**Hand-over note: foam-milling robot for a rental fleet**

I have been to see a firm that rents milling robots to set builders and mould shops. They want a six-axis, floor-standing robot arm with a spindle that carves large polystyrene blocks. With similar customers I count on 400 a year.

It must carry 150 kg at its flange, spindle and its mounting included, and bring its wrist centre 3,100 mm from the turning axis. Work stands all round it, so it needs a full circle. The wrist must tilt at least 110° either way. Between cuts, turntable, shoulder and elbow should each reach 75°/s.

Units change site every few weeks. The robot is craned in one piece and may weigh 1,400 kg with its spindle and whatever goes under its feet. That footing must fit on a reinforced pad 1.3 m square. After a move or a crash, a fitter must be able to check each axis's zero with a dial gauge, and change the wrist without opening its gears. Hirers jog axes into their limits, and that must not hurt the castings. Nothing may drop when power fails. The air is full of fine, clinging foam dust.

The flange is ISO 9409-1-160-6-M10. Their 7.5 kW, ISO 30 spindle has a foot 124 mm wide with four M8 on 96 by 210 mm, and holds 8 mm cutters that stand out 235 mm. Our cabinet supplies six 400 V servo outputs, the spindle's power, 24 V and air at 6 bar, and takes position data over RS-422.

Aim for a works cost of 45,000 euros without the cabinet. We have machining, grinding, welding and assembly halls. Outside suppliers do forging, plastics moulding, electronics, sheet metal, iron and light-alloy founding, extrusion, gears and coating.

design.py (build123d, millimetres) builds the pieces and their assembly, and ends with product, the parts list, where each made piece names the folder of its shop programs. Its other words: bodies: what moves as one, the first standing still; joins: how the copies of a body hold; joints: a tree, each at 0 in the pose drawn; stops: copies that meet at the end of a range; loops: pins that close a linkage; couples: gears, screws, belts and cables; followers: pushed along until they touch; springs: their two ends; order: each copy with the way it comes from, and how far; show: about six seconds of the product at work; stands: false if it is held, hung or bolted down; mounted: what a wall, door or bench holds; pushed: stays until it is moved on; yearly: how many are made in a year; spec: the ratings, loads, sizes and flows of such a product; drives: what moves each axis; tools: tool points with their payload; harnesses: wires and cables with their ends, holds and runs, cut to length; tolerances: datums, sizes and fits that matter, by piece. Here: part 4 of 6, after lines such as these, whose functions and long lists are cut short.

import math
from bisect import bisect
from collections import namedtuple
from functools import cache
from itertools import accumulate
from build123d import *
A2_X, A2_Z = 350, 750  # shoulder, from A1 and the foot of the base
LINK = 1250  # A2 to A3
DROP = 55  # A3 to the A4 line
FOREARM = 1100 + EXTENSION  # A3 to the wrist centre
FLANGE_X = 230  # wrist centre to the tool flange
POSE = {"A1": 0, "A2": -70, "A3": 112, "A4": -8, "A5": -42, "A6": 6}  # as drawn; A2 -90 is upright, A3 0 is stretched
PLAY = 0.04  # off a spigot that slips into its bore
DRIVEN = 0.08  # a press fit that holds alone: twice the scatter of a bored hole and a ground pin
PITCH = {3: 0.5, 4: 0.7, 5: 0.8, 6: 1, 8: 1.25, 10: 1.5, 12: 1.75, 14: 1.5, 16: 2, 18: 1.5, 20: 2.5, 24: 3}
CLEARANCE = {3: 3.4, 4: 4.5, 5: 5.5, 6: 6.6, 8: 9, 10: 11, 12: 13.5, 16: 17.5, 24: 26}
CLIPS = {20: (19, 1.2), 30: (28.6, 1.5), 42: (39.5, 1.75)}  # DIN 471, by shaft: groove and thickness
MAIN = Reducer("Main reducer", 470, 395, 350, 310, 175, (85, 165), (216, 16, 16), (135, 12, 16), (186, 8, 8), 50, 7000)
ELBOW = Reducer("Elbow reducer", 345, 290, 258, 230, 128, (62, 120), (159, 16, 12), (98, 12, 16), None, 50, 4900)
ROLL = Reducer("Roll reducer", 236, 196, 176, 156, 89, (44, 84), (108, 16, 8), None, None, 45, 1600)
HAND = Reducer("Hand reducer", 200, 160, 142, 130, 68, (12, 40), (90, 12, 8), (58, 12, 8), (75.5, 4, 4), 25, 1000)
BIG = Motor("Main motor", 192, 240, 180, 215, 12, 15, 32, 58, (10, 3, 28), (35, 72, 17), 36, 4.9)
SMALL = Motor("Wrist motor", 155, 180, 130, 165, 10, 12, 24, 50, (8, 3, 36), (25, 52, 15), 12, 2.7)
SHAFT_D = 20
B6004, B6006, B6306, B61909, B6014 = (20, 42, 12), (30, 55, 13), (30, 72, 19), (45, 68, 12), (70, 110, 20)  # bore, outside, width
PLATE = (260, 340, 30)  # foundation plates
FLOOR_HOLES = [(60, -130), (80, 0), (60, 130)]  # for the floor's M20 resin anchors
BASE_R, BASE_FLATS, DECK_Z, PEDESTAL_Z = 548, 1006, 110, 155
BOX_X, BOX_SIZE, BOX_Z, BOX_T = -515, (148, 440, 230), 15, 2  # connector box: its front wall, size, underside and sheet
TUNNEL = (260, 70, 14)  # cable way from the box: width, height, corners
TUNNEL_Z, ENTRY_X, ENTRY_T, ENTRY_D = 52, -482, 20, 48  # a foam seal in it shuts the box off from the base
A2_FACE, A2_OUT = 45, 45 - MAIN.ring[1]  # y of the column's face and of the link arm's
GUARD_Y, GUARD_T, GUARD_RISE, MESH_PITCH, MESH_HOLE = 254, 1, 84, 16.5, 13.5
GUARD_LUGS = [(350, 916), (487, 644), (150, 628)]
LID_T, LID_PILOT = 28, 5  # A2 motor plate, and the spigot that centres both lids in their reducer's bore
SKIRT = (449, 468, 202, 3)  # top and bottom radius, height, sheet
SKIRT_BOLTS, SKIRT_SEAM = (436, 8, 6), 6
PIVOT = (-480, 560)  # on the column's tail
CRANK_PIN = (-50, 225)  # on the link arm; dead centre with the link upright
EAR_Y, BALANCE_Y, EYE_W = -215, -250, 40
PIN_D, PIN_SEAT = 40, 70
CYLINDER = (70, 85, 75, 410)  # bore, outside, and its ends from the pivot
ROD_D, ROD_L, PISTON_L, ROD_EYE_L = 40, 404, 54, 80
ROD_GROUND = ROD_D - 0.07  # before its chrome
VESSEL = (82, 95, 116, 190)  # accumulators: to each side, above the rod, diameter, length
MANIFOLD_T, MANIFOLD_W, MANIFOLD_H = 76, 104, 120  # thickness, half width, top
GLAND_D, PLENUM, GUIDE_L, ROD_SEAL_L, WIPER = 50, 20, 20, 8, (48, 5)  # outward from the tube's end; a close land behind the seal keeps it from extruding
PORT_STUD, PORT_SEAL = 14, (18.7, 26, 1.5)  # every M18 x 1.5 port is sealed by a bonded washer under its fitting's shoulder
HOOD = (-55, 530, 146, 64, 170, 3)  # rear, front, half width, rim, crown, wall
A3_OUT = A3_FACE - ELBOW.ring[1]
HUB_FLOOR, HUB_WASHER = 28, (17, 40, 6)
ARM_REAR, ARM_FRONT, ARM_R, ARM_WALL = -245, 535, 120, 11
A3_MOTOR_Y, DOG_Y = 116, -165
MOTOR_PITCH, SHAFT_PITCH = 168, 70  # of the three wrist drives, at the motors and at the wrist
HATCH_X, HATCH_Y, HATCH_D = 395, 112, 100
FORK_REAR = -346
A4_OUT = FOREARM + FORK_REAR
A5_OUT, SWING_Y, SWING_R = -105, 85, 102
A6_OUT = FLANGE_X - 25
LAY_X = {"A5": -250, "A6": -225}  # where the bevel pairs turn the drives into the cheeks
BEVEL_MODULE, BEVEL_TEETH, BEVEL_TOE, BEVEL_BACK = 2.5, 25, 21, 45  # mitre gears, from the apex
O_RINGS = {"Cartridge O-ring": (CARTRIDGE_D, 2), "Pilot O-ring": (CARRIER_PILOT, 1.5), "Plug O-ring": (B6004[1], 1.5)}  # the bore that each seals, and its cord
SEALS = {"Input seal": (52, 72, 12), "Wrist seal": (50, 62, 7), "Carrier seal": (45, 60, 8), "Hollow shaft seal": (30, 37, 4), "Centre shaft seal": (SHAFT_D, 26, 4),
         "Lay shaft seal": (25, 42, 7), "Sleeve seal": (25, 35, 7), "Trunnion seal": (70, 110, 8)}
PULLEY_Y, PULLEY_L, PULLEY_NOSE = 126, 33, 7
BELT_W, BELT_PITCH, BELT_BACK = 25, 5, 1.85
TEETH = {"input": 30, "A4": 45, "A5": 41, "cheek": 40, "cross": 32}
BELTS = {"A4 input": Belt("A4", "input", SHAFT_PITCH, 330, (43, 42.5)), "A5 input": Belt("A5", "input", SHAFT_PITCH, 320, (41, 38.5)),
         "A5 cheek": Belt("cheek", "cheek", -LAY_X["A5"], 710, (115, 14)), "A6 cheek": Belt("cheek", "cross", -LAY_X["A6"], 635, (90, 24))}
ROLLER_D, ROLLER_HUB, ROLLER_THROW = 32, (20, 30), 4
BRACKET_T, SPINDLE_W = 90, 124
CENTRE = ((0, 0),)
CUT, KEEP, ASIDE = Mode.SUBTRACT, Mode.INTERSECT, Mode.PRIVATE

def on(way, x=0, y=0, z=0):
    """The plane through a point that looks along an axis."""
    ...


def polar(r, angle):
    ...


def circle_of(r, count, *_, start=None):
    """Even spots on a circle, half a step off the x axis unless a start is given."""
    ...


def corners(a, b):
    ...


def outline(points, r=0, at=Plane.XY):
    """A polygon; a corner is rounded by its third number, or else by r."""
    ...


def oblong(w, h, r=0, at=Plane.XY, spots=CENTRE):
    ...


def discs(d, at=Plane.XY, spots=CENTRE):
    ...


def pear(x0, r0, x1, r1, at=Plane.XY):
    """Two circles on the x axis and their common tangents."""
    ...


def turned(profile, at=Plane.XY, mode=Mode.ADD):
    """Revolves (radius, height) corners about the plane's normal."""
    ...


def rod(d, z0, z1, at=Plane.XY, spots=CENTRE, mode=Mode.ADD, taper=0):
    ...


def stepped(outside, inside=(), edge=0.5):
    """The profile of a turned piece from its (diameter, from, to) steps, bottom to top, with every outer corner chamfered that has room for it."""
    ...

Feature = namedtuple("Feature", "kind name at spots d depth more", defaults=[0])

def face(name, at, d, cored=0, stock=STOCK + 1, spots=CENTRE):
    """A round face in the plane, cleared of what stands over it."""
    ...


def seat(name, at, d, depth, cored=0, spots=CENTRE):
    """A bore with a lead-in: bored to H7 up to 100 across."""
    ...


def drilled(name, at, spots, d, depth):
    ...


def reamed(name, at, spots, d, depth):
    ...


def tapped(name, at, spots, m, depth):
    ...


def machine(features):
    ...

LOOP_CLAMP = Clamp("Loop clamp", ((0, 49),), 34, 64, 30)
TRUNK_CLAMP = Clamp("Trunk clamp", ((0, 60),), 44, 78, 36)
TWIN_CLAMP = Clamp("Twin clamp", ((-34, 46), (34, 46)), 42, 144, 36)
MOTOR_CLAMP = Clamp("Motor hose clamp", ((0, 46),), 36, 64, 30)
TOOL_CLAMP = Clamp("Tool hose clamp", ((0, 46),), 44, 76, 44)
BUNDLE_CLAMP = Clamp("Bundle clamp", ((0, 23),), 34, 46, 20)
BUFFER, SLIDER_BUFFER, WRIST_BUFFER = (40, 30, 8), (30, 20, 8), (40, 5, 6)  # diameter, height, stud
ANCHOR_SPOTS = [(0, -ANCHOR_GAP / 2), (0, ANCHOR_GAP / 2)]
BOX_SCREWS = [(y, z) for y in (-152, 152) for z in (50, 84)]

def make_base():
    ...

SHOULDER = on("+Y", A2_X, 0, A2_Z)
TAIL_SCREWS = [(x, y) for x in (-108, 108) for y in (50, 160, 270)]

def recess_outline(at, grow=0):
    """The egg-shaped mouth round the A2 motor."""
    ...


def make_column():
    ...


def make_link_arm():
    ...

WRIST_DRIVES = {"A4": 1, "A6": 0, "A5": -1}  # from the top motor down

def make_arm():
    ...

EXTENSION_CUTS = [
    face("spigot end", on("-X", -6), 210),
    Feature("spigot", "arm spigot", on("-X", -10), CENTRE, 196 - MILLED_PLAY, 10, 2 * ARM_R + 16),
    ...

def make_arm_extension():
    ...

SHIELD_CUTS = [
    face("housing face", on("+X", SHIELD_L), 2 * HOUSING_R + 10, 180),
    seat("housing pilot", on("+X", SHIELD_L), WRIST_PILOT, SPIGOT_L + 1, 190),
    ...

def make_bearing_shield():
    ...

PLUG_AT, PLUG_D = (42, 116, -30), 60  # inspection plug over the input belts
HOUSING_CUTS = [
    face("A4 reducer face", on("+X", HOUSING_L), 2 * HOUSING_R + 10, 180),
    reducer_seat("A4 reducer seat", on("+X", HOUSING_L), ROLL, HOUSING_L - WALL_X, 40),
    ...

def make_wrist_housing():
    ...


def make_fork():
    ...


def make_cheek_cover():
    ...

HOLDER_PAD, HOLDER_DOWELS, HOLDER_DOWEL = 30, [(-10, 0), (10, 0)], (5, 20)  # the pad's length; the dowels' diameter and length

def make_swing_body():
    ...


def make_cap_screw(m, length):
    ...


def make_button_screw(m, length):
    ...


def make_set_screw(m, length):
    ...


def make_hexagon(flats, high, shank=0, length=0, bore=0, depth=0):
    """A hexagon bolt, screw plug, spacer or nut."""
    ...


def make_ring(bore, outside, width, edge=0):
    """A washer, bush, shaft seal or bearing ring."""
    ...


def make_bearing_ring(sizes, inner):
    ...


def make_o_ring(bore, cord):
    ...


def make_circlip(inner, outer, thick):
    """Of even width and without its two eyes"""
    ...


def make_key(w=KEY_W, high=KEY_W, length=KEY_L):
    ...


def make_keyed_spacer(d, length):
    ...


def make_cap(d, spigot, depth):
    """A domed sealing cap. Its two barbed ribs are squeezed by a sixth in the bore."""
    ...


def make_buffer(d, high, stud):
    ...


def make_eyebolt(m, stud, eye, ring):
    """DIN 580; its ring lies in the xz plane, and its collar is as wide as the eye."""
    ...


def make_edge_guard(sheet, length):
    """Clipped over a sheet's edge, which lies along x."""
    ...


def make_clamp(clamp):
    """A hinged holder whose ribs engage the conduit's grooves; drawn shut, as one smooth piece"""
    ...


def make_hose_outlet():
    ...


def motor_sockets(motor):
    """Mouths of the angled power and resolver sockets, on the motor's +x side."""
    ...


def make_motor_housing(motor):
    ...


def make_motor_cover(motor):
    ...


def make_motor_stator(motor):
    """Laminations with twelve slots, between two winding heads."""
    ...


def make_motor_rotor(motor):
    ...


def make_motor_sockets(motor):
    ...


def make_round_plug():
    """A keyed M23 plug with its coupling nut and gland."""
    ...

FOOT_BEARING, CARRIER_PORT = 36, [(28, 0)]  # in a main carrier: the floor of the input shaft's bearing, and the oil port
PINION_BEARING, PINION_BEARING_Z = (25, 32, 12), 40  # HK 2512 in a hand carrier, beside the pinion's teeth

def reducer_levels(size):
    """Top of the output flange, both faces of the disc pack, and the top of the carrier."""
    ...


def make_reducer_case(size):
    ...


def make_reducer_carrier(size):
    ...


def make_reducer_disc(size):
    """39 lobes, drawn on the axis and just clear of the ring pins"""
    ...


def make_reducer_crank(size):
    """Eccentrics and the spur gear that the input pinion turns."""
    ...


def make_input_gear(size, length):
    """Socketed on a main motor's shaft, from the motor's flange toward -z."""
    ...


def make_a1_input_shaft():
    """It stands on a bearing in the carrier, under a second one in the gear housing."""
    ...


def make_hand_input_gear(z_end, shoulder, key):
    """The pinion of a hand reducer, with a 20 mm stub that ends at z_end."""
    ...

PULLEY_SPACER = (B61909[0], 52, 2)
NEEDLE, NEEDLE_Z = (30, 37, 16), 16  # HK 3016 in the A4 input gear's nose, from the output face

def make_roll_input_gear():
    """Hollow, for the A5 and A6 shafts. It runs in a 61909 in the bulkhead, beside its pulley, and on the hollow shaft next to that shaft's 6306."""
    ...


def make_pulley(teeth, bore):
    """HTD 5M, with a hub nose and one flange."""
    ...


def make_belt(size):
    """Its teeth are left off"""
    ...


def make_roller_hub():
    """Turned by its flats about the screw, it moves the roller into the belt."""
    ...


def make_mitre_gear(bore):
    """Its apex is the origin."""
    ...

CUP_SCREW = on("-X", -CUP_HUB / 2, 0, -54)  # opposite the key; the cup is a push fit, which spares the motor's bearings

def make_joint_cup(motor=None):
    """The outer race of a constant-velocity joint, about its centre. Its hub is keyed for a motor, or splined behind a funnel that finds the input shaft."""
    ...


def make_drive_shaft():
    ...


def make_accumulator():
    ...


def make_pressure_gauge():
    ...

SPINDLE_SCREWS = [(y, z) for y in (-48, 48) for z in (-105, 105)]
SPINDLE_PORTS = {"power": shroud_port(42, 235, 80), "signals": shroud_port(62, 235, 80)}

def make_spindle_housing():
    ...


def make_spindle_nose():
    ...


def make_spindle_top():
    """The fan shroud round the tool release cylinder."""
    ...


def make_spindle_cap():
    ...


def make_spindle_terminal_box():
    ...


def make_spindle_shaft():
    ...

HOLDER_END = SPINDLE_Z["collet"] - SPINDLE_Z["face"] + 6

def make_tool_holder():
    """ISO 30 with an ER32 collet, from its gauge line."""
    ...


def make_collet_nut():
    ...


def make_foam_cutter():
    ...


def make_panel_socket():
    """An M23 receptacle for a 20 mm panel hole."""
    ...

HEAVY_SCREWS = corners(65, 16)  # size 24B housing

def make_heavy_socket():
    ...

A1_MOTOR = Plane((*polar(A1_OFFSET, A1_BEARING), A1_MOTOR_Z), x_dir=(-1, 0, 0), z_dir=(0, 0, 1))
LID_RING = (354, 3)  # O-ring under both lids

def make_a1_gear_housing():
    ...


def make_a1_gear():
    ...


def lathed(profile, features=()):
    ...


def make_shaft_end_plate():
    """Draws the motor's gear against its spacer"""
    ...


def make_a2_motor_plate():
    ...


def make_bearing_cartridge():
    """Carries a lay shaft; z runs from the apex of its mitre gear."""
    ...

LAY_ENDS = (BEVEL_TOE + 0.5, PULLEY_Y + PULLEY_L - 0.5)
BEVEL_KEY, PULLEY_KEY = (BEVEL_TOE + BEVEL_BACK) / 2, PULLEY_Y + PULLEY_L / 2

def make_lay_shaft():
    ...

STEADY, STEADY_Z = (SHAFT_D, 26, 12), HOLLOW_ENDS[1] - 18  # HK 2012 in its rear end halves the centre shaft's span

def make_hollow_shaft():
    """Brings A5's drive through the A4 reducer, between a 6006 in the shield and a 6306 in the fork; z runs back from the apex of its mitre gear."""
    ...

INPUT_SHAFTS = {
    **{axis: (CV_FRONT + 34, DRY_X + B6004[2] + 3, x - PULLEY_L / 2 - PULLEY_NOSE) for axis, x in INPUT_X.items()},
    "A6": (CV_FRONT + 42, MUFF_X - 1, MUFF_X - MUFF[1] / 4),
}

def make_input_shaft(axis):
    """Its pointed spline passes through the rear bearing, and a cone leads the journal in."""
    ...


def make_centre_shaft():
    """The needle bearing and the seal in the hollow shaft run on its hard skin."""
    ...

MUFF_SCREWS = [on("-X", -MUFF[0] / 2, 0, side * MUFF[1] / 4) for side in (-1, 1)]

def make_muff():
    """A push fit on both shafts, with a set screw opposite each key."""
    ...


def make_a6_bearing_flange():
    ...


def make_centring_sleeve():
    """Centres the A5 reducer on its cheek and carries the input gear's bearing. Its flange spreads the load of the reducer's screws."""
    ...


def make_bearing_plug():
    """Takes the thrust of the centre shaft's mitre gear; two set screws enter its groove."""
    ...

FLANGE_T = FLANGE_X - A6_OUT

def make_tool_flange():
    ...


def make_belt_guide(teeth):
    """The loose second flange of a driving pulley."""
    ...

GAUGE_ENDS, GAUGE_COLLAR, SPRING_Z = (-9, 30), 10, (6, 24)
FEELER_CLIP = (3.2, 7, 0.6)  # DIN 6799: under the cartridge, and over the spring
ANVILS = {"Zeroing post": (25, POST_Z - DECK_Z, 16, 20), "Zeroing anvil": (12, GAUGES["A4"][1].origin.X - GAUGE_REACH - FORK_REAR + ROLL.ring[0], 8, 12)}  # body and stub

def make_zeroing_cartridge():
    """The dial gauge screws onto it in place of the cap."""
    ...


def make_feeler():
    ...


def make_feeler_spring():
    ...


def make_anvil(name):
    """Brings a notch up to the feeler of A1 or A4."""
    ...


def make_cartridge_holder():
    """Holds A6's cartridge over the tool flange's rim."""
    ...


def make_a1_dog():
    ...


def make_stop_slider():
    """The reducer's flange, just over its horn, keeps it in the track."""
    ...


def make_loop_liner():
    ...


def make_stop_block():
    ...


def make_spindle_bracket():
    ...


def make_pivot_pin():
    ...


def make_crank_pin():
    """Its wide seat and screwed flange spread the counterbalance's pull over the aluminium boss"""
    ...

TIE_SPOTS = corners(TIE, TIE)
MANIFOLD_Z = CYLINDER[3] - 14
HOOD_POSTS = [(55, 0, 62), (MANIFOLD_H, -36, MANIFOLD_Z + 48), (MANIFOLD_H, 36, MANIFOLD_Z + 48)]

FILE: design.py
FOOT_W, FOOT_Z, FOOT_EYE = 110, 48, 72  # the block, where it begins, and the eye behind it
CYLINDER_FOOT_CUTS = [
    seat("tube seat", on("+Z", z=CYLINDER[2] + 8), CYLINDER[1], 8),
    tapped("tie rods", on("+Z", z=CYLINDER[2] + 8), TIE_SPOTS, 12, 24),
    drilled("breather", on("+Z", z=CYLINDER[2]), [(0, 28)], 4, 28),
    seat("bush bore", on("+Y", y=EYE_W / 2), PIN_D + 4, EYE_W + 1),
    tapped("hood spacer", on("+X", *HOOD_POSTS[0]), CENTRE, 6, 11),
]


def make_cylinder_foot():
    with BuildPart() as foot:
        extrude(pear(0, FOOT_EYE / 2, 100, FOOT_EYE / 2, Plane.ZX), EYE_W / 2, both=True)
        split(bisect_by=Plane.XY.offset(FOOT_Z), keep=Keep.BOTTOM)
        extrude(oblong(FOOT_W, FOOT_W, 0, on("+Z", z=FOOT_Z)), CYLINDER[2] + 8 - FOOT_Z)
        fillet(foot.edges().filter_by(Axis.Y).filter_by_position(Axis.Z, FOOT_Z - 1, FOOT_Z + 1).group_by(SortBy.LENGTH)[0], 10)
        machine(CYLINDER_FOOT_CUTS)
    return foot.part


CYLINDER_TUBE = stepped([(CYLINDER[1] - PLAY, CYLINDER[2], CYLINDER[2] + 10), (90, CYLINDER[2] + 10, CYLINDER[3] - 16), (CYLINDER[1] - PLAY, CYLINDER[3] - 16, CYLINDER[3] - 9),
                         (CYLINDER[1] - 4.8, CYLINDER[3] - 9, CYLINDER[3] - 5), (CYLINDER[1] - PLAY, CYLINDER[3] - 5, CYLINDER[3])], [(CYLINDER[0], *CYLINDER[2:])], 0.8)


def make_cylinder_tube():
    return lathed(CYLINDER_TUBE)


MANIFOLD_FACE = [(-56, -56, 12), (50, -MANIFOLD_W, 30), (MANIFOLD_H, -MANIFOLD_W, 8), (MANIFOLD_H, MANIFOLD_W, 8), (50, MANIFOLD_W, 30), (-56, 56, 12)]
VESSEL_SPOTS = [(VESSEL[1], side * VESSEL[0]) for side in (-1, 1)]
GALLERY_Z, GUIDE_Z = MANIFOLD_Z + 26, CYLINDER[3] + PLENUM
LAND_Z = GUIDE_Z + GUIDE_L + ROD_SEAL_L
MANIFOLD_CUTS = [
    seat("tube seat", on("-Z", z=MANIFOLD_Z), CYLINDER[1], 14),
    face("plenum", on("-Z", z=GUIDE_Z), CYLINDER[0], stock=PLENUM),
    seat("rod seal and guide", on("-Z", z=GUIDE_Z), GLAND_D, GUIDE_L + ROD_SEAL_L),
    Feature("deep", "land", on("-Z", z=LAND_Z), CENTRE, ROD_D + 0.3, MANIFOLD_Z + MANIFOLD_T - LAND_Z),
    seat("wiper", on("+Z", z=MANIFOLD_Z + MANIFOLD_T), *WIPER),
    drilled("tie rods", on("-Z", z=MANIFOLD_Z), TIE_SPOTS, 13, MANIFOLD_T),
    tapped("accumulator ports", on("-Z", z=MANIFOLD_Z), VESSEL_SPOTS, 18, 15),
    drilled("accumulator passages", on("-Z", z=MANIFOLD_Z), VESSEL_SPOTS, 12, 28),
    *[tapped("hood spacer", on("+X", *post), CENTRE, 6, 11) for post in HOOD_POSTS[1:]],
    drilled("rising gallery", on("+X", MANIFOLD_H, 0, GALLERY_Z), CENTRE, 12, 88),
    tapped("charging valve", on("+X", MANIFOLD_H, 0, GALLERY_Z), CENTRE, 18, 15),
    *[f for way, y in (("+Y", MANIFOLD_W), ("-Y", -MANIFOLD_W)) for f in (drilled("cross gallery", on(way, VESSEL[1], y, GALLERY_Z), CENTRE, 14, MANIFOLD_W - 1), tapped("gauge and plug", on(way, VESSEL[1], y, GALLERY_Z), CENTRE, 18, 15))],
]


def make_manifold():
    with BuildPart() as manifold:
        extrude(outline(MANIFOLD_FACE, at=on("+Z", z=MANIFOLD_Z)), MANIFOLD_T)
        machine(MANIFOLD_CUTS)
    return manifold.part


ROD_THREAD, ROD_THREAD_L = 24, 32
PISTON_ROD = stepped([(ROD_THREAD, -ROD_THREAD_L, -6), (19.6, -6, 0), (ROD_GROUND, 0, ROD_L), (19.6, ROD_L, ROD_L + 6), (ROD_THREAD, ROD_L + 6, ROD_L + ROD_THREAD_L)], edge=1.5)
# A seal between two wear bands: floor, from, to. The rod's thread is blind, so no oil passes along it
PISTON_GROOVES = [(CYLINDER[0] - 3.1, 5, 15), (CYLINDER[0] - 10, 22.5, 31.5), (CYLINDER[0] - 3.1, 39, 49)]
PISTON_LANDS = [(CYLINDER[0] - 0.4, a, b) for a, b in zip([0, *(z for *_, z in PISTON_GROOVES)], [*(z for _, z, _ in PISTON_GROOVES), PISTON_L])]
PISTON = stepped(sorted(PISTON_GROOVES + PISTON_LANDS, key=lambda step: step[1]))
PISTON_ENDS = [tapped("rod thread", on("+Z", z=PISTON_L), CENTRE, ROD_THREAD, ROD_THREAD_L + 5)]


def make_piston_rod():
    return lathed(PISTON_ROD)


def make_piston():
    return lathed(PISTON, PISTON_ENDS)


ROD_EYE_SIDE = [(34, 34, 33), (-34, 34, 33), (-34, -16, 20), (-22, -40, 20), (-22, -ROD_EYE_L), (22, -ROD_EYE_L), (22, -40, 20), (34, -16, 20)]
ROD_EYE_CUTS = [seat("bush bore", on("-Y", y=-EYE_W / 2), PIN_D + 4, EYE_W + 1), tapped("rod thread", on("-Z", z=-ROD_EYE_L), CENTRE, ROD_THREAD, ROD_THREAD_L + 5)]


def make_rod_eye():
    with BuildPart() as eye:
        extrude(outline(ROD_EYE_SIDE, at=on("-Y")), EYE_W / 2, both=True)
        machine(ROD_EYE_CUTS)
    return eye.part


def hood_form(wall=0):
    """The hood's inside, or with its wall its outside; x runs along the rod, z up from it."""
    rear, front, half, rim, crown, _ = HOOD
    with BuildPart() as form:
        extrude(oblong(front - rear + 2 * wall, 2 * (half + wall), 62 + wall, on("+Z", (rear + front) / 2, 0, rim)), crown - rim + wall, taper=5)
        fillet(form.edges().group_by(Axis.Z)[-1], 44 + wall)
        # A stiffening band just behind the accumulators' ends
        band = lambda x, out: outline([(-half - out, rim), (half + out, rim), (half - 10 + out, crown + out, 44 + out), (10 - half - out, crown + out, 44 + out)], at=on("+X", x))
        loft([band(x, out + wall) for x, out in ((94, -2), (114, 6), (146, 6), (166, -2))], ruled=True)
    return form.part


HOOD_CUTS = [drilled("spacer screws", on("+Z", z=HOOD[4] + HOOD[5]), [(z, y) for _, y, z in HOOD_POSTS], CLEARANCE[6], HOOD[5] + 1)]


def make_counterbalance_hood():
    with BuildPart() as hood:
        add(hood_form(HOOD[5]))
        extrude(oblong(HOOD[1] - HOOD[0] + 28, 2 * HOOD[2] + 28, 0, on("+Z", (HOOD[0] + HOOD[1]) / 2, 0, HOOD[3])), HOOD[5])
        add(hood_form(), mode=CUT)
        machine(HOOD_CUTS)
    return hood.part


# ================================================================ sheet metal
GUARD_DOME = [(0, GUARD_RISE), (100, GUARD_RISE, 30), (154, 0, 8), (280, 0)]
GUARD_SCREWS = [(x - A2_X, A2_Z - z) for x, z in GUARD_LUGS]
MESH_RINGS = [*[(k * MESH_PITCH, GUARD_RISE, 0) for k in range(6)], (100, 79, 34), *[(r, GUARD_RISE * (154 - r) / 54, 57) for r in (111, 120, 129, 138, 147)]]
MESH = [Plane((*polar(r, angle), z), z_dir=(*polar(math.sin(math.radians(slope)), angle), math.cos(math.radians(slope))))
        for r, z, slope in MESH_RINGS for count in [max(1, int(math.tau * r / MESH_PITCH))] for angle in (360 * k / count for k in range(count))]


def guard_profile(lift):
    """The dome's inside, or lifted by the sheet its outside."""
    (_, top), (r0, _, crown), (r1, _, foot), (r2, _) = GUARD_DOME
    out = lift * math.tan(math.atan2(top, r1 - r0) / 2)
    return [(0, top + lift), (r0 + out, top + lift, crown + lift), (r1 + out, lift, foot - lift), (r2, lift)]


def make_motor_guard():
    with BuildPart() as guard:
        turned(guard_profile(0) + guard_profile(GUARD_T)[::-1])
        extrude(recess_outline(Plane.XY, -3), GUARD_RISE + 5, both=True, mode=KEEP)
        with Locations(*MESH):
            Cylinder(MESH_HOLE / 2, 8, mode=CUT)
        rod(CLEARANCE[6], 0, 5, spots=GUARD_SCREWS, mode=CUT)
    return guard.part


# A strip of one width, folded between flat legs. Holes: (leg, along, across, diameter) or (leg, along, across, length, width), from the leg's middle.
Sheet = namedtuple("Sheet", "t width legs angles holes")


def legs_of(sheet):
    """The plane under the middle of each leg. The inner bend radius is the thickness, and every bend folds up."""
    start, planes = Location(), []
    for length, angle in zip(sheet.legs, (*sheet.angles, 0)):
        planes.append(Plane(start * Pos(length / 2, 0, 0)))
        start = start * Pos(length, 0, 2 * sheet.t) * Rot(0, -angle, 0) * Pos(0, 0, -2 * sheet.t)
    return planes


def folded(sheet):
    legs = legs_of(sheet)
    with BuildPart() as piece:
        for leg, length in zip(legs, sheet.legs):
            extrude(oblong(length, sheet.width, 0, leg), sheet.t)
        for leg, length, angle in zip(legs, sheet.legs, sheet.angles):
            end = Plane(leg.from_local_coords((length / 2, 0, sheet.t / 2)), x_dir=leg.y_dir, z_dir=leg.x_dir)
            revolve(oblong(sheet.width, sheet.t, 0, end), Axis(leg.from_local_coords((length / 2, 0, 2 * sheet.t)), -leg.y_dir), angle)
        for leg, u, v, *size in sheet.holes:
            extrude(oblong(*size, 3, legs[leg], [(u, v)]) if size[1:] else discs(*size, legs[leg], [(u, v)]), sheet.t, mode=CUT)
    return piece.part


BOX_MID = BOX_Z + BOX_SIZE[2] / 2
BOX_HOLE = (27, 91)  # sill and head of the opening to the tunnel
GASKET_T, GASKET_GAP = 3, 2  # free and squeezed
PANEL_X = BOX_X - BOX_SIZE[0] - GASKET_GAP - BOX_T
LIP, LIP_SCREWS = 22, range(-200, 201, 100)
PANEL_SCREWS = [(y, side * (BOX_SIZE[2] / 2 - 2 * BOX_T - LIP / 2)) for side in (-1, 1) for y in LIP_SCREWS]
# On the panel, from its middle: y and z
HEAVY_AT, ROUND_AT, AIR_AT = (-70, -62), {"data": (165, 40), "power": (40, -62), "signals": (82, -62)}, [(122, -40), (122, -70), (152, -70)]
EARTH_AT = (-175, -62)
BOARD, BOARD_AT, BOARD_STAND, CHANNEL_PITCH = (250, 100, 1.6), (0, 34), 10, 38
BOARD_SCREWS = [spot for x in (BOARD[0] / 2 - 5, CHANNEL_PITCH) for spot in corners(x, BOARD[1] / 2 - 5)]
STANDOFFS = [(BOARD_AT[0] + u, BOARD_AT[1] + v) for u, v in BOARD_SCREWS]
BOX_SHEET = Sheet(BOX_T, BOX_SIZE[1], (LIP, BOX_SIZE[0] - 4 * BOX_T, BOX_SIZE[2] - 4 * BOX_T, BOX_SIZE[0] - 4 * BOX_T, LIP), (90, 90, 90, 90),
                  [*[(leg, 0, y, 6.4) for leg in (0, 4) for y in LIP_SCREWS], *[(2, z - BOX_MID, y, CLEARANCE[8]) for y, z in BOX_SCREWS],
                   (2, sum(BOX_HOLE) / 2 - BOX_MID, 0, BOX_HOLE[1] - BOX_HOLE[0], TUNNEL[0] + 6)])
PANEL_SHEET = Sheet(BOX_T, BOX_SIZE[2], (LIP, BOX_SIZE[1] + 10, LIP), (90, 90),
                    [*[(1, *p, CLEARANCE[5]) for p in PANEL_SCREWS], *[(1, *p, 4.2) for p in STANDOFFS], (1, *HEAVY_AT, 108, 35),
                     *[(1, HEAVY_AT[0] + u, HEAVY_AT[1] + v, CLEARANCE[4]) for u, v in HEAVY_SCREWS],
                     *[(1, *p, 20.4) for p in ROUND_AT.values()], *[(1, *p, 14.4) for p in AIR_AT], (1, *EARTH_AT, CLEARANCE[8])])
TAIL_MID = 160
TAIL_SHEET = Sheet(2, 256, (246,), (), [(0, x, y - TAIL_MID, CLEARANCE[6]) for x, y in TAIL_SCREWS])


def make_connector_box():
    return folded(BOX_SHEET)


def box_end_outline():
    return oblong(BOX_SIZE[0], BOX_SIZE[2], 2 * BOX_T)


def make_box_end():
    """TIG-welded all round onto the folded box"""
    with BuildPart() as end:
        extrude(box_end_outline(), BOX_T)
    return end.part


GASKET, GASKET_OPENING = (BOX_SIZE[1] + 10, BOX_SIZE[2] - 2, 3), (BOX_SIZE[1] - 16, BOX_SIZE[2] - 4 * BOX_T - 2 * LIP, 3)
ENTRY = (TUNNEL[0] + 4, TUNNEL[1] + 4, TUNNEL[2] + 2)


def make_panel_gasket():
    """Closed-cell sponge; the lips and the ends' edges press into it."""
    with BuildPart() as gasket:
        extrude(oblong(*GASKET), GASKET_T)
        extrude(oblong(*GASKET_OPENING), GASKET_T, mode=CUT)
        rod(CLEARANCE[5], 0, GASKET_T, spots=PANEL_SCREWS, mode=CUT)
    return gasket.part


def make_cable_entry():
    """Closed-cell sponge, bedded round the cables with sealant. The knife cut that lets them in is left out"""
    with BuildPart() as entry:
        extrude(oblong(*ENTRY), ENTRY_T)
        rod(ENTRY_D, 0, ENTRY_T, mode=CUT)
    return entry.part


def make_connector_panel():
    return folded(PANEL_SHEET)


def make_tail_cover():
    return folded(TAIL_SHEET)


# The skirt and its lugs lie upside down, z running from the lugs' upper face.
SKIRT_CORNER = SKIRT[0] - SKIRT[3] + 0.3
LUG_BEND = math.degrees(math.atan2(SKIRT[2], SKIRT[1] - SKIRT[0]))
LUG_START = SKIRT_CORNER - 0.12 - 4 * math.tan(math.radians(LUG_BEND / 2)) - 16
LUG_SHEET = Sheet(2, 20, (16, 28), (LUG_BEND,), [(0, SKIRT_BOLTS[0] - LUG_START - 8, 0, CLEARANCE[6]), (1, 0, 0, 6.4)])
LUGS = [Rot(0, 0, math.degrees(math.atan2(y, x))) * Pos(LUG_START, 0, 0) for x, y in circle_of(*SKIRT_BOLTS)]
LUG_FACES = [Plane(lug * legs_of(LUG_SHEET)[1].location) for lug in LUGS]
SKIRT_SCREWS = [at.reverse().offset(SKIRT[3] + 0.12) for at in LUG_FACES]
SKIRT_CUTS = [drilled("screw", at.offset(1), CENTRE, CLEARANCE[6], SKIRT[3] + 2) for at in SKIRT_SCREWS if at.origin.Y > 0]


def make_skirt_half():
    """Each half comes off sideways, which lays the A1 cable loop bare."""
    top, bottom, high, t = SKIRT
    square = t * (bottom - top) / high
    with BuildPart() as skirt:
        turned([(top, -t), (bottom, high - t), (bottom - t, high - t + square), (top - t, square - t)])
        split(bisect_by=on("+Y", y=SKIRT_SEAM / 2))
        machine(SKIRT_CUTS)
    return skirt.part


def make_skirt_lug():
    return folded(LUG_SHEET)


PLATE_CUTS = [
    tapped("anchor bolts", Plane.XY, ANCHOR_SPOTS, 24, PLATE[2] + 6),
    reamed("locating pin", Plane.XY, CENTRE, 20, PLATE[2] + 1),
    drilled("floor anchors", Plane.XY, FLOOR_HOLES, 22, PLATE[2]),
]


def make_foundation_plate():
    with BuildPart() as plate:
        extrude(oblong(*PLATE[:2]), -PLATE[2])
        machine(PLATE_CUTS)
    return plate.part


def make_resolver_board():
    with BuildPart() as board:
        extrude(oblong(*BOARD[:2]), BOARD[2])
        rod(3.2, 0, BOARD[2], spots=BOARD_SCREWS, mode=CUT)
    return board.part


# ================================================================ the list of pieces
ORANGE, BLACK, GREY = "#e2570f paint", "black paint", "#a8a8a4 paint"
IRON, ALLOY, C45, CRMO = "ductile iron", "aluminium A356", "steel C45", "alloy steel 42CrMo4"
PIECES, MAKERS = {}, {}


def thread(d, at, length, spots=CENTRE, male=False, pitch=None):
    """Threads that run from a plane down."""
    return [{"male": male, "d": d, "pitch": pitch or PITCH[d], "from": list(at.from_local_coords((*s, 0))), "to": list(at.from_local_coords((*s, -length)))} for s in spots]


def taps(features):
    return [t for f in features if f.kind == "tap" for t in thread(f.d, f.at, f.depth, f.spots)]


def made(name, maker, material, finish, *sizes, **more):
    PIECES[name], MAKERS[name] = {"folder": name.lower().replace(" ", "_"), "material": material, "finish": finish, **more}, (maker, sizes)


def bought(name, sold_as, maker, *sizes, **more):
    PIECES[name], MAKERS[name] = {"bought": sold_as, **more}, (maker, sizes)


STEEL, DARK_STEEL = {"material": "steel", "finish": "steel"}, {"material": "steel", "finish": "blackened steel"}
RUBBER, PLASTIC = {"material": "rubber FKM", "finish": "black rubber"}, {"material": "PA6", "finish": "black plastic"}
NICKEL, LIGHT, BLACK_ALLOY = {"material": "zinc", "finish": "nickel"}, {"material": "aluminium", "finish": "aluminium"}, {"material": "aluminium", "finish": BLACK}

made("Foundation plate", make_foundation_plate, "mild steel S235", GREY)
made("Base", make_base, IRON, ORANGE)
made("Column", make_column, IRON, ORANGE)
made("Link arm", make_link_arm, ALLOY, ORANGE)
made("Arm", make_arm, ALLOY, ORANGE)
made("Arm extension", make_arm_extension, ALLOY, ORANGE, threads=taps(EXTENSION_CUTS))
made("Bearing shield", make_bearing_shield, ALLOY, ORANGE, threads=taps(SHIELD_CUTS))
made("Wrist housing", make_wrist_housing, ALLOY, ORANGE, threads=taps(HOUSING_CUTS))
made("Fork", make_fork, ALLOY, ORANGE)
made("Cheek cover", make_cheek_cover, ALLOY, ORANGE)
made("Swing body", make_swing_body, IRON, ORANGE)
made("A1 gear housing", make_a1_gear_housing, ALLOY, ORANGE)
made("A1 gear", make_a1_gear, "case-hardening steel 16MnCr5", "steel")
made("Shaft end plate", make_shaft_end_plate, CRMO, "steel")

made("A2 motor plate", make_a2_motor_plate, "aluminium 6061-T6", BLACK)
made("Bearing cartridge", make_bearing_cartridge, C45, "steel")
made("Lay shaft", make_lay_shaft, CRMO, "steel")
made("Hollow shaft", make_hollow_shaft, "case-hardening steel 16MnCr5", "steel")
for axis in INPUT_SHAFTS:
    made(f"{axis} input shaft", make_input_shaft, CRMO, "steel", axis)
made("Centre shaft", make_centre_shaft, "hardened shaft steel", "steel")
made("A6 bearing flange", make_a6_bearing_flange, "aluminium 6061-T6", "aluminium")
made("Centring sleeve", make_centring_sleeve, C45, "steel")
made("Bearing plug", make_bearing_plug, C45, ORANGE)
made("Belt guide", make_belt_guide, "stainless steel 304", "stainless steel", TEETH["cheek"])
made("Tool flange", make_tool_flange, CRMO, "blackened steel")
made("Spindle bracket", make_spindle_bracket, "aluminium 6061-T6", "aluminium")
made("Zeroing cartridge", make_zeroing_cartridge, "stainless steel 303", "stainless steel",
     threads=thread(10, on("-Z", z=GAUGE_ENDS[0]), 6.5, male=True) + thread(14, on("+Z", z=GAUGE_ENDS[1]), 17, male=True))
made("Feeler", make_feeler, "stainless steel 303", "stainless steel")
made("Feeler spring", make_feeler_spring, "stainless steel 304", "stainless steel")
for name in ANVILS:
    made(name, make_anvil, "stainless steel 303", "stainless steel", name)
made("Cartridge holder", make_cartridge_holder, C45, "blackened steel")
made("A1 dog", make_a1_dog, C45, "blackened steel")
made("Stop slider", make_stop_slider, C45, "blackened steel")
made("Loop liner", make_loop_liner, "PP", "black plastic")
made("Crank pin", make_crank_pin, CRMO, "steel")
made("Stop block", make_stop_block, C45, "blackened steel")
made("Pivot pin", make_pivot_pin, CRMO, "steel")
made("Cylinder foot", make_cylinder_foot, C45, BLACK, threads=taps(CYLINDER_FOOT_CUTS))
made("Cylinder tube", make_cylinder_tube, "structural steel S355", BLACK)
made("Manifold", make_manifold, C45, BLACK)
made("Piston", make_piston, "cast iron", "steel", threads=taps(PISTON_ENDS))
made("Piston rod", make_piston_rod, CRMO, "chrome", threads=[t for at in (on("+Z", z=-6), on("-Z", z=ROD_L + 6)) for t in thread(ROD_THREAD, at, ROD_THREAD_L - 6, male=True)])
made("Rod eye", make_rod_eye, C45, "blackened steel", threads=thread(ROD_THREAD, on("-Z", z=-ROD_EYE_L), ROD_THREAD_L + 5))
made("Counterbalance hood", make_counterbalance_hood, "ABS", "black plastic")
made("Skirt half", make_skirt_half, "aluminium 5052-H32", BLACK)
made("Skirt lug", make_skirt_lug, "galvanised steel DX51D", "zinc steel")
made("Motor guard", make_motor_guard, "steel DC01", BLACK)
made("Tail cover", make_tail_cover, "galvanised steel DX51D", "zinc steel")
made("Connector box", make_connector_box, "steel DC01", BLACK)
made("Box end", make_box_end, "steel DC01", BLACK)
made("Panel gasket", make_panel_gasket, "foam", "black rubber")
made("Cable entry", make_cable_entry, "foam", "black rubber")
made("Connector panel", make_connector_panel, "steel DC01", BLACK)
made("Resolver board", make_resolver_board, "FR4", "green")

CAP_SCREWS = ((3, 6), (4, 16), (6, 16), (6, 30), (6, 50), (6, 90), (8, 16), (8, 30), (8, 35), (8, 45), (10, 30), (10, 40), (12, 30), (12, 55), (12, 70), (12, 100), (16, 25), (16, 60), (16, 90), (16, 130))
for m, length in CAP_SCREWS:
    bought(f"Screw M{m}x{length}", f"ISO4762 M{m}x{length}", make_cap_screw, m, length, finish="blackened steel")
for m, length in ((5, 10), (6, 10), (6, 16), (8, 16)):
    bought(f"Button screw M{m}x{length}", f"ISO7380 M{m}x{length}", make_button_screw, m, length)
STUDS = {"Reducer stud": (8, 70), "Wrist stud": (8, 210), "Tie rod": (12, 425)}
for name, (m, length) in STUDS.items():
    bought(name, f"ROD M{m}x{length} class 10.9", lathed, stepped([(m, -length, 0)]), finish="blackened steel")
for m, flats, high in ((4, 7, 3.2), (8, 13, 6.8), (12, 18, 10.8)):
    bought(f"Nut M{m}", f"ISO4032 M{m}", make_hexagon, flats, high, 0, 0, m, finish="blackened steel")
bought("Anchor bolt", "ISO4017 M24x80", make_hexagon, 36, 15, 24, 80)
bought("Anchor washer", "ISO7089 M24", make_ring, 25, 44, 4)
for m, sizes in ((6, (6.4, 18, 1.6)), (8, (8.4, 24, 2)), (16, (17, 50, 3))):
    bought(f"End washer M{m}", f"large washer ISO 7093 size {m}", make_ring, *sizes, **STEEL)
bought("Reducer washer", "hardened heavy washer DIN 7349 size 16", make_ring, *HUB_WASHER, **DARK_STEEL)
for name, (m, stud, *ring) in (("Eyebolt", (16, 27, 35, 14)), ("Large eyebolt", (20, 30, 40, 16))):
    bought(name, f"lifting eyebolt DIN 580 M{m}", make_eyebolt, m, stud, *ring, threads=thread(m, Plane.XY, stud, male=True), material="steel", finish="zinc steel")
bought("Thread plug", "protective screw plug M16", lathed, stepped([(16, -10, 0), (24, 0, 3.5)], edge=1), threads=thread(16, Plane.XY, 10, male=True), material="PA6", finish=ORANGE)
bought("Cartridge cap", "protective screw cap M14 x 1.5", lathed, stepped([(18, 0, 28)], [(14, 0, 26), (0, 26, 28)]), threads=thread(14, on("-Z"), 26), **PLASTIC)
bought("Sealing washer", "bonded sealing washer 12.7 x 19 x 1.5", make_ring, 12.7, 19, 1.5, **STEEL)
bought("Set screw", "ISO4026 M6x16", make_set_screw, 6, 16, finish="blackened steel")
SPACERS = {"Lug spacer": (6.4, 12, SKIRT[3]), "Roller spacer": (6.4, 25, 10), "Roller post": (6.4, 25, 50), "Pulley spacer": PULLEY_SPACER}
for name, sizes in SPACERS.items():
    bought(name, "spacer sleeve " + " x ".join(map(str, sizes)), make_ring, *sizes, **STEEL)
bought("Gear spacer", "spacer ring with keyway 32 x 47 x 21", make_keyed_spacer, 47, 21, **STEEL)
bought("Locating pin", "ISO2338 20x60", lathed, stepped([(20, 0, 60)], edge=1))
bought("Flange dowel", "ISO2338 10x24", lathed, stepped([(10, 0, 24)], edge=1))
bought("Stop dowel", "ISO2338 12x40", lathed, stepped([(12, 0, 40)], edge=1))
bought("Wrist dowel", "ISO2338 8x24", lathed, stepped([(8, 0, 24)], edge=0.8))
bought("Holder dowel", "ISO2338 {}x{}".format(*HOLDER_DOWEL), lathed, stepped([(HOLDER_DOWEL[0], 0, HOLDER_DOWEL[1])], edge=0.5))
bought("Clinch nut", "CLINCH M5", lathed, stepped([(6.4, -0.9, 0), (8.7, 0, 2)], [(5, -0.9, 2)], 9))
bought("Board standoff", "STANDOFF M3x10", make_ring, 3, 4.2, BOARD_STAND)
bought("Wrist key", "parallel key DIN 6885 A 6 x 6 x 16", make_key, **STEEL)
bought("A1 key", "parallel key DIN 6885 A 10 x 8 x 28", make_key, 10, 8, 28, **STEEL)
SPRINGY = {"flexible": True, "material": "spring steel", "finish": "blackened steel"}
bought("Bore circlip", "circlip DIN 472 42 x 1.75", make_circlip, 36, 44.5, 1.75, **SPRINGY)
for d, (groove, thick) in CLIPS.items():
    bought(f"Circlip {d}", f"circlip DIN 471 {d} x {thick}", make_circlip, groove, 1.15 * d, thick, **SPRINGY)
bought("Feeler clip", "DIN6799 3.2", make_circlip, *FEELER_CLIP, **SPRINGY)
bought("Needle bearing", "sealed needle bearing HK 3016-2RS", make_ring, NEEDLE[0] + 0.06, *NEEDLE[1:], 0.5, **STEEL)
bought("Steady bearing", "needle bearing HK 2012", make_ring, STEADY[0] + 0.06, *STEADY[1:], 0.5, **STEEL)
bought("Pinion bearing", "needle bearing HK 2512", make_ring, PINION_BEARING[0] + 0.06, *PINION_BEARING[1:], 0.5, **STEEL)
for number, sizes in (("6004", B6004), ("6006", B6006), ("6306", B6306), ("61909", B61909), ("6014", B6014)):
    sold_as = f"sealed ball bearing {number}-2RS"
    bought(f"Bearing {number} inner ring", sold_as, make_bearing_ring, sizes, True, **STEEL)
    bought(f"Bearing {number} outer ring", sold_as, make_bearing_ring, sizes, False, **STEEL)
for name, sizes in SEALS.items():
    bought(name, "radial shaft seal " + " x ".join(map(str, sizes)), make_ring, *sizes, sizes[2] / 10, **RUBBER)
bought("Lid O-ring", "ORING 354x3", make_o_ring, *LID_RING)
bought("Tube O-ring", "ORING 80x3", make_o_ring, 80, 3)
for name, (bore, cord) in O_RINGS.items():
    bought(name, f"ORING {bore - 2 * cord:g}x{cord}", make_o_ring, bore - 2 * cord, cord)
URETHANE = {"material": "TPU", "finish": "blue plastic"}
bought("Piston seal", "polyurethane piston seal 70 x 60 x 8, 400 bar", make_ring, PISTON_GROOVES[1][0], CYLINDER[0] + 1.4, 8, 1.5, **URETHANE)
bought("Wear band", "split PTFE-bronze wear band 70 x 9.7 x 1.5", make_circlip, PISTON_GROOVES[0][0], CYLINDER[0] - 0.08, 9.7, flexible=True, material="PTFE", finish="bronze")
bought("Rod seal", "polyurethane U-cup rod seal 40 x 50 x 7, 400 bar", make_ring, ROD_D - 1.4, GLAND_D, ROD_SEAL_L - 1, 1.5, **URETHANE)
bought("Rod wiper", "metal-cased polyurethane wiper 40 x 48 x 5", make_ring, ROD_D - 1, *WIPER, 1, **URETHANE)
bought("Rod guide", "bronze bush 40 x 50 x 20, bore 0.1 over to close on pressing", make_ring, ROD_D + 0.03, GLAND_D + DRIVEN, GUIDE_L, 0.5, material="bronze", finish="bronze")
bought("Eye bush", "PTFE-lined wrapped bronze bush 40 x 44 x 40", make_ring, PIN_D, PIN_D + 4 + DRIVEN, EYE_W, 0.4, material="bronze", finish="bronze")
PORT = thread(18, Plane.XY, PORT_STUD, male=True)
bought("Port seal", "bonded sealing washer 18.7 x 26 x 1.5, steel and NBR, 400 bar", make_ring, *PORT_SEAL, **STEEL)
bought("Screw plug", "magnetic screw plug M18 x 1.5", make_hexagon, 24, 8, 18, PORT_STUD, threads=PORT, **STEEL)
bought("Taper plug", "taper screw plug DIN 906 M14 x 1.5", make_set_screw, 14, 10, threads=thread(14, Plane.XY, 10, male=True), **DARK_STEEL)
bought("Drain union", "push-in union M14 x 1.5 taper for 10 mm tube", make_hexagon, 17, 18, 14, 10, 8, threads=thread(14, Plane.XY, 10, male=True), **NICKEL)
bought("Charging valve", "oil charging valve M18 x 1.5, 400 bar", make_hexagon, 24, 32, 18, PORT_STUD, threads=PORT, **STEEL)
bought("Pressure gauge", "pressure gauge 50 mm, 250 bar", make_pressure_gauge, threads=PORT, grams=160, **STEEL)
bought("Accumulator", "diaphragm accumulator 1 l, 250 bar", make_accumulator, threads=PORT, grams=3600, material="steel", finish=BLACK)
for name, high in (("Hood spacer", HOOD[4] - HOOD_POSTS[1][0]), ("Hood post", HOOD[4] - HOOD_POSTS[0][0])):
    bought(name, f"hexagon spacer M6 x {high}, male and female", make_hexagon, 10, high, 6, 8, 6, 14, threads=thread(6, Plane.XY, 8, male=True) + thread(6, on("+Z", z=high), 14), **STEEL)
for name, (d, high, m) in (("Buffer", BUFFER), ("Slider buffer", SLIDER_BUFFER), ("Wrist buffer", WRIST_BUFFER)):
    bought(name, f"polyurethane buffer {d} x {high} with M{m} stud", make_buffer, d, high, m, threads=thread(m, Plane.XY, m, male=True), material="TPU", finish="black rubber")
NITRILE = {"material": "rubber NBR", "finish": "black rubber"}
bought("Hatch cap", "ribbed cap for an 88 mm bore", make_cap, HATCH_D, HATCH_D - 12, 7, **NITRILE)
bought("Inspection plug", "ribbed wide-headed plug for a 22 mm bore", make_cap, PLUG_D, 22, 12, **NITRILE)
bought("Edge guard", "edge clip strip for 2 mm sheet", make_edge_guard, BOX_T, TUNNEL[0] - 10, **NITRILE)
for clamp in (LOOP_CLAMP, TRUNK_CLAMP, TWIN_CLAMP, MOTOR_CLAMP, TOOL_CLAMP, BUNDLE_CLAMP):
    bought(clamp.name, "hinged conduit holder " + " and ".join(str(d) for _, d in clamp.bores), make_clamp, clamp, **PLASTIC)
bought("Hose outlet", "split conduit flange 64", make_hose_outlet, **PLASTIC)
bought("Round plug", "M23 cable plug, keyed, with contacts for 0.25 to 6 mm2", make_round_plug, threads=thread(23, Plane.XY, 12, pitch=1), grams=110, **NICKEL)
bought("Panel socket", "M23 panel socket, keyed, with contacts for 0.25 to 6 mm2", make_panel_socket, threads=thread(20, Plane.XY, 14, male=True, pitch=1.5), grams=60, **NICKEL)
bought("Socket nut", "lock nut M20 x 1.5", make_hexagon, 24, 4, 0, 0, 20, threads=thread(20, on("+Z", z=4), 4, pitch=1.5), **NICKEL)
bought("Air union", "push-in bulkhead union for 8 mm tube", make_hexagon, 19, 14, 14, 16, 6, threads=thread(14, Plane.XY, 16, male=True, pitch=1), **NICKEL)
bought("Union nut", "lock nut M14 x 1", make_hexagon, 17, 4, 0, 0, 14, threads=thread(14, on("+Z", z=4), 4, pitch=1), **NICKEL)
bought("Motor socket X30", "heavy-duty panel socket 24B, modular, 690 V 40 A, with a shielding frame and six screen clamps", make_heavy_socket, grams=380, material="aluminium", finish=GREY)

PULLEYS = {"Input pulley": ("input", SHAFT_D), "A4 pulley": ("A4", 42), "A5 pulley": ("A5", 30), "Cheek pulley": ("cheek", SHAFT_D), "Cross pulley": ("cross", SHAFT_D)}
for name, (kind, bore) in PULLEYS.items():
    bought(name, f"toothed pulley HTD {TEETH[kind]}-5M-25, bore {bore} with keyway", make_pulley, TEETH[kind], bore, **STEEL)
for name, belt in BELTS.items():
    bought(f"{name} belt", f"high-power toothed belt HTD {belt.length}-5M-25, 1150 N pull", make_belt, belt, material="rubber CR", finish="black rubber")
TENSIONER = f"eccentric tension roller {ROLLER_D} x {BELT_W} on sealed bearings"
bought("Roller hub", TENSIONER, make_roller_hub, **STEEL)
bought("Tension roller", TENSIONER, make_ring, ROLLER_HUB[0] + 0.06, ROLLER_D, BELT_W, 0.5, **STEEL)
bought("Mitre gear", "hardened and ground mitre gear, module 2.5, 25 teeth, bore 20", make_mitre_gear, SHAFT_D, **STEEL)
bought("Hollow mitre gear", "hardened and ground mitre gear, module 2.5, 25 teeth, bore 30", make_mitre_gear, 30, **STEEL)
bought("Muff coupling", "rigid sleeve coupling 20 x 36 x 60 with keyway, for two set screws", make_muff, threads=[t for at in MUFF_SCREWS for t in thread(6, at, 8)], **DARK_STEEL)
bought("Muff set screw", "ISO4026 M6x8", make_set_screw, 6, 8, finish="blackened steel")
JOINTED = "jointed shaft with two constant-velocity joints, 60 N m"
bought("Drive shaft", JOINTED, make_drive_shaft, grams=1830, **DARK_STEEL)
bought("Motor joint cup", JOINTED, make_joint_cup, SMALL, grams=680, threads=thread(8, CUP_SCREW, 8), **STEEL)
bought("Wrist joint cup", JOINTED, make_joint_cup, grams=740, **STEEL)
bought("Cup set screw", "ISO4026 M8x8", make_set_screw, 8, 8, finish="blackened steel")

MOTOR_GRAMS = {BIG: (7000, 2600, 11000, 6400, 290, 1900, 210, 220), SMALL: (3400, 1700, 4400, 2400, 130, 1300, 210, 260)}
for motor, grams in MOTOR_GRAMS.items():
    unit = f"AC servomotor {motor.side} mm, 400 V, {motor.torque} N m at standstill, {motor.kw} kW at 3000 rpm, with 24 V brake and resolver"
    bought(f"{motor.name} housing", unit, make_motor_housing, motor, grams=grams[0], **BLACK_ALLOY)
    bought(f"{motor.name} end cover", unit, make_motor_cover, motor, grams=grams[1], **BLACK_ALLOY)
    bought(f"{motor.name} stator", unit, make_motor_stator, motor, grams=grams[2], material="steel", finish="copper")
    bought(f"{motor.name} rotor", unit, make_motor_rotor, motor, grams=grams[3], threads=thread(motor.bolt, on("-Z", z=-motor.reach), 28), **STEEL)
    bought(f"{motor.name} bearing", unit, make_ring, *motor.bearing, 1, grams=grams[4], **STEEL)
    bought(f"{motor.name} brake", unit, make_ring, motor.bearing[0] + 1, 0.64 * motor.side, 26, 2, grams=grams[5], **DARK_STEEL)
    bought(f"{motor.name} resolver", unit, make_ring, 21, 52, 16, 1, grams=grams[6], material="steel", finish="brass")
    bought(f"{motor.name} sockets", unit, make_motor_sockets, motor, grams=grams[7], threads=[t for at in motor_sockets(motor) for t in thread(23, at, 12, male=True, pitch=1)], **NICKEL)

REDUCER_GRAMS = {MAIN: (56000, 50000, 9000, 4200, 3000), ELBOW: (22000, 20000, 3500, 1600, 1150), ROLL: (7400, 6200, 1100, 560, 340), HAND: (4200, 3500, 580, 220, 190)}
TILT = {MAIN: 20000, ELBOW: 11000, ROLL: 3900, HAND: 2400}  # N m that the main bearings carry in service, and twice that in an emergency stop
REDUCER_UNIT = {size: f"cycloidal reducer {size.flange} mm, {size.torque} N m, with input gear and main bearings for {TILT[size]} N m of tilt" for size in REDUCER_GRAMS}
for size, grams in REDUCER_GRAMS.items():
    unit, (lip, low, high, top) = REDUCER_UNIT[size], reducer_levels(size)
    lid = thread(size.lid_bolts[2], on("+Z", z=size.length), 3 * size.lid_bolts[2], circle_of(*size.lid_bolts, start=0)) if size.lid_bolts else []
    out = thread(size.out_bolts[2], on("-Z"), 2.25 * size.out_bolts[2], circle_of(*size.out_bolts)) if size.out_bolts else []
    out += thread(14, on("+Z", z=8), 14, CARRIER_PORT) * (size is MAIN)
    bought(f"{size.name} case", unit, make_reducer_case, size, grams=grams[0], threads=lid, material="steel", finish=GREY if size is MAIN else ORANGE)
    bought(f"{size.name} carrier", unit, make_reducer_carrier, size, grams=grams[1], threads=out, **DARK_STEEL)
    bought(f"{size.name} disc", unit, make_reducer_disc, size, grams=grams[2], **STEEL)
    bought(f"{size.name} bearing", unit, make_ring, size.journal + 0.06, size.bore, 0.18 * size.length, 1, grams=grams[3], **STEEL)
    bought(f"{size.name} crank", unit, make_reducer_crank, size, grams=grams[4], **STEEL)
    bought(f"{size.name} seal", unit, make_ring, size.journal - 0.1 * (size.bore - size.journal), size.bore, 0.07 * size.length, 0.5, **RUBBER)
    if size is not MAIN:
        bought(f"{size.name} O-ring", f"ORING {size.body - 3}x2", make_o_ring, size.body - 3, 2)
INPUT_TIP = 0.6  # an input gear reaches down to this share of its reducer's length
A2_MOTOR_Y = A2_OUT + MAIN.length + LID_T
bought("A1 input gear", REDUCER_UNIT[MAIN], make_a1_input_shaft, **STEEL)
bought("A2 input gear", REDUCER_UNIT[MAIN], make_input_gear, MAIN, A2_MOTOR_Y - A2_OUT - INPUT_TIP * MAIN.length, **STEEL)
bought("A3 input gear", REDUCER_UNIT[ELBOW], make_input_gear, ELBOW, A3_MOTOR_Y - A3_OUT - INPUT_TIP * ELBOW.length, **STEEL)
bought("A4 input gear", REDUCER_UNIT[ROLL], make_roll_input_gear, **STEEL)
A5_STUB, A6_STUB = -LAY_ENDS[1] - A5_OUT, A6_OUT - LAY_ENDS[0]
bought("A5 input gear", REDUCER_UNIT[HAND], make_hand_input_gear, A5_STUB, B6004[2] - PULLEY_Y - A5_OUT, -PULLEY_KEY - A5_OUT, threads=thread(8, on("-Z", z=A5_STUB), 20), **STEEL)
bought("A6 input gear", REDUCER_UNIT[HAND], make_hand_input_gear, A6_STUB, A6_OUT - BEVEL_BACK - B6004[2], A6_OUT - BEVEL_KEY, threads=thread(8, on("+Z", z=A6_STUB), 20), **STEEL)

SPINDLE = "air-cooled electrospindle motor 400 V 7.5 kW, 24000 rpm, ISO 30 with tool release"
bought("Spindle housing", SPINDLE, make_spindle_housing, grams=4500, threads=thread(8, on("-X", -SPINDLE_W / 2), 18, SPINDLE_SCREWS), **LIGHT)
bought("Spindle nose", SPINDLE, make_spindle_nose, grams=4000, **DARK_STEEL)
bought("Spindle shroud", SPINDLE, make_spindle_top, grams=2800, threads=[t for at in SPINDLE_PORTS.values() for t in thread(23, at, 12, male=True, pitch=1)], material="aluminium", finish="chrome")
bought("Spindle cap", SPINDLE, make_spindle_cap, grams=700, **BLACK_ALLOY)
bought("Spindle terminal box", SPINDLE, make_spindle_terminal_box, grams=400, **PLASTIC)
bought("Spindle stator", SPINDLE, make_ring, 64, 104, 200, 4, grams=7000, material="steel", finish="copper")
bought("Spindle bearing", SPINDLE, make_ring, 50.06, 80, 16, 1, grams=260, **STEEL)
bought("Spindle shaft", SPINDLE, make_spindle_shaft, grams=7500, **STEEL)
HOLDER = "tool holder ISO 30 with ER32 collet and nut"
bought("Tool holder", HOLDER, make_tool_holder, threads=thread(40, on("-Z", z=HOLDER_END), 28, male=True, pitch=1.5), **STEEL)
bought("Collet nut", HOLDER, make_collet_nut, threads=thread(40, on("+Z", z=28), 26, pitch=1.5), **DARK_STEEL)
bought("Foam cutter", "ball-nosed foam cutter 8 x 277", make_foam_cutter, **STEEL)


# ================================================================ the links in their pose
FRAMES = {"base": Pos(0, 0, PLATE[2]) * Rot(0, 0, -90)}
FRAMES["column"] = FRAMES["base"] * Rot(0, 0, POSE["A1"])
FRAMES["link arm"] = FRAMES["column"] * Pos(A2_X, 0, A2_Z) * Rot(0, POSE["A2"], 0)
FRAMES["arm"] = FRAMES["link arm"] * Pos(LINK, 0, 0) * Rot(0, POSE["A3"], 0)
FRAMES["fork"] = FRAMES["arm"] * Pos(FOREARM, 0, -DROP) * Rot(POSE["A4"], 0, 0)
FRAMES["swing"] = FRAMES["fork"] * Rot(0, POSE["A5"], 0)
FRAMES["flange"] = FRAMES["swing"] * Pos(FLANGE_X, 0, 0) * Rot(POSE["A6"], 0, 0)
FLIP = Rot(180, 0, 0)


def place(link, plane=Plane.XY):
    return FRAMES[link] * plane.location


def up(z):
    return Pos(0, 0, z)


def spread(at, spots):
    return [at * Pos(*spot) for spot in spots]


def point(at, x=0, y=0, z=0):
    return [round(v, 4) for v in (at * Pos(x, y, z)).position]


def toward(at, x=0, y=0, z=1):
    return [round(v, 7) for v in (at * Pos(x, y, z)).position - at.position]


def balance_span(a2):
    """From the counterbalance's pivot to its crank pin, in the column's frame."""
    return Vector(A2_X - PIVOT[0], 0, A2_Z - PIVOT[1]) + Vector(CRANK_PIN[0], 0, CRANK_PIN[1]).rotate(Axis.Y, a2)


SPAN = balance_span(POSE["A2"])
BALANCE = place("column", Plane((PIVOT[0], BALANCE_Y, PIVOT[1]), x_dir=SPAN.rotate(Axis.Y, -90), z_dir=SPAN))
REDUCERS = {"A1": place("column", on("+Z", z=PEDESTAL_Z)), "A2": place("column", SHOULDER.offset(A2_OUT)), "A3": place("arm", on("+Y", y=A3_OUT)),
            "A4": place("arm", on("-X", A4_OUT, 0, -DROP)), "A5": place("swing", on("+Y", y=A5_OUT)), "A6": place("swing", on("-X", A6_OUT))}
CARRIERS = {"A1": place("base", on("+Z", z=PEDESTAL_Z)), "A2": place("link arm", on("+Y", y=A2_OUT)), "A3": place("link arm", on("+Y", LINK, A3_OUT)),
            "A4": place("fork", on("-X", FORK_REAR)), "A5": place("fork", on("+Y", y=A5_OUT)), "A6": place("flange", on("-X", -FLANGE_T))}
MOTORS = {"A1": place("column", A1_MOTOR), "A2": place("column", SHOULDER.offset(A2_MOTOR_Y)) * Rot(0, 0, 180), "A3": place("arm", on("+Y", y=A3_MOTOR_Y)) * Rot(0, 0, 180),
          **{axis: place("arm", on("-X", ARM_REAR, 0, k * MOTOR_PITCH - DROP)) for axis, k in sorted(WRIST_DRIVES.items())}}
MOTOR_SIZE = {axis: SMALL if axis in WRIST_DRIVES else BIG for axis in MOTORS}
LAYS = {"A5 lay": place("fork", on("-Y", LAY_X["A5"])), "A6 lay": place("fork", on("+Y", LAY_X["A6"])) * Rot(0, 0, 180), "A6 cross": place("swing", on("+Y")) * Rot(0, 0, 180)}
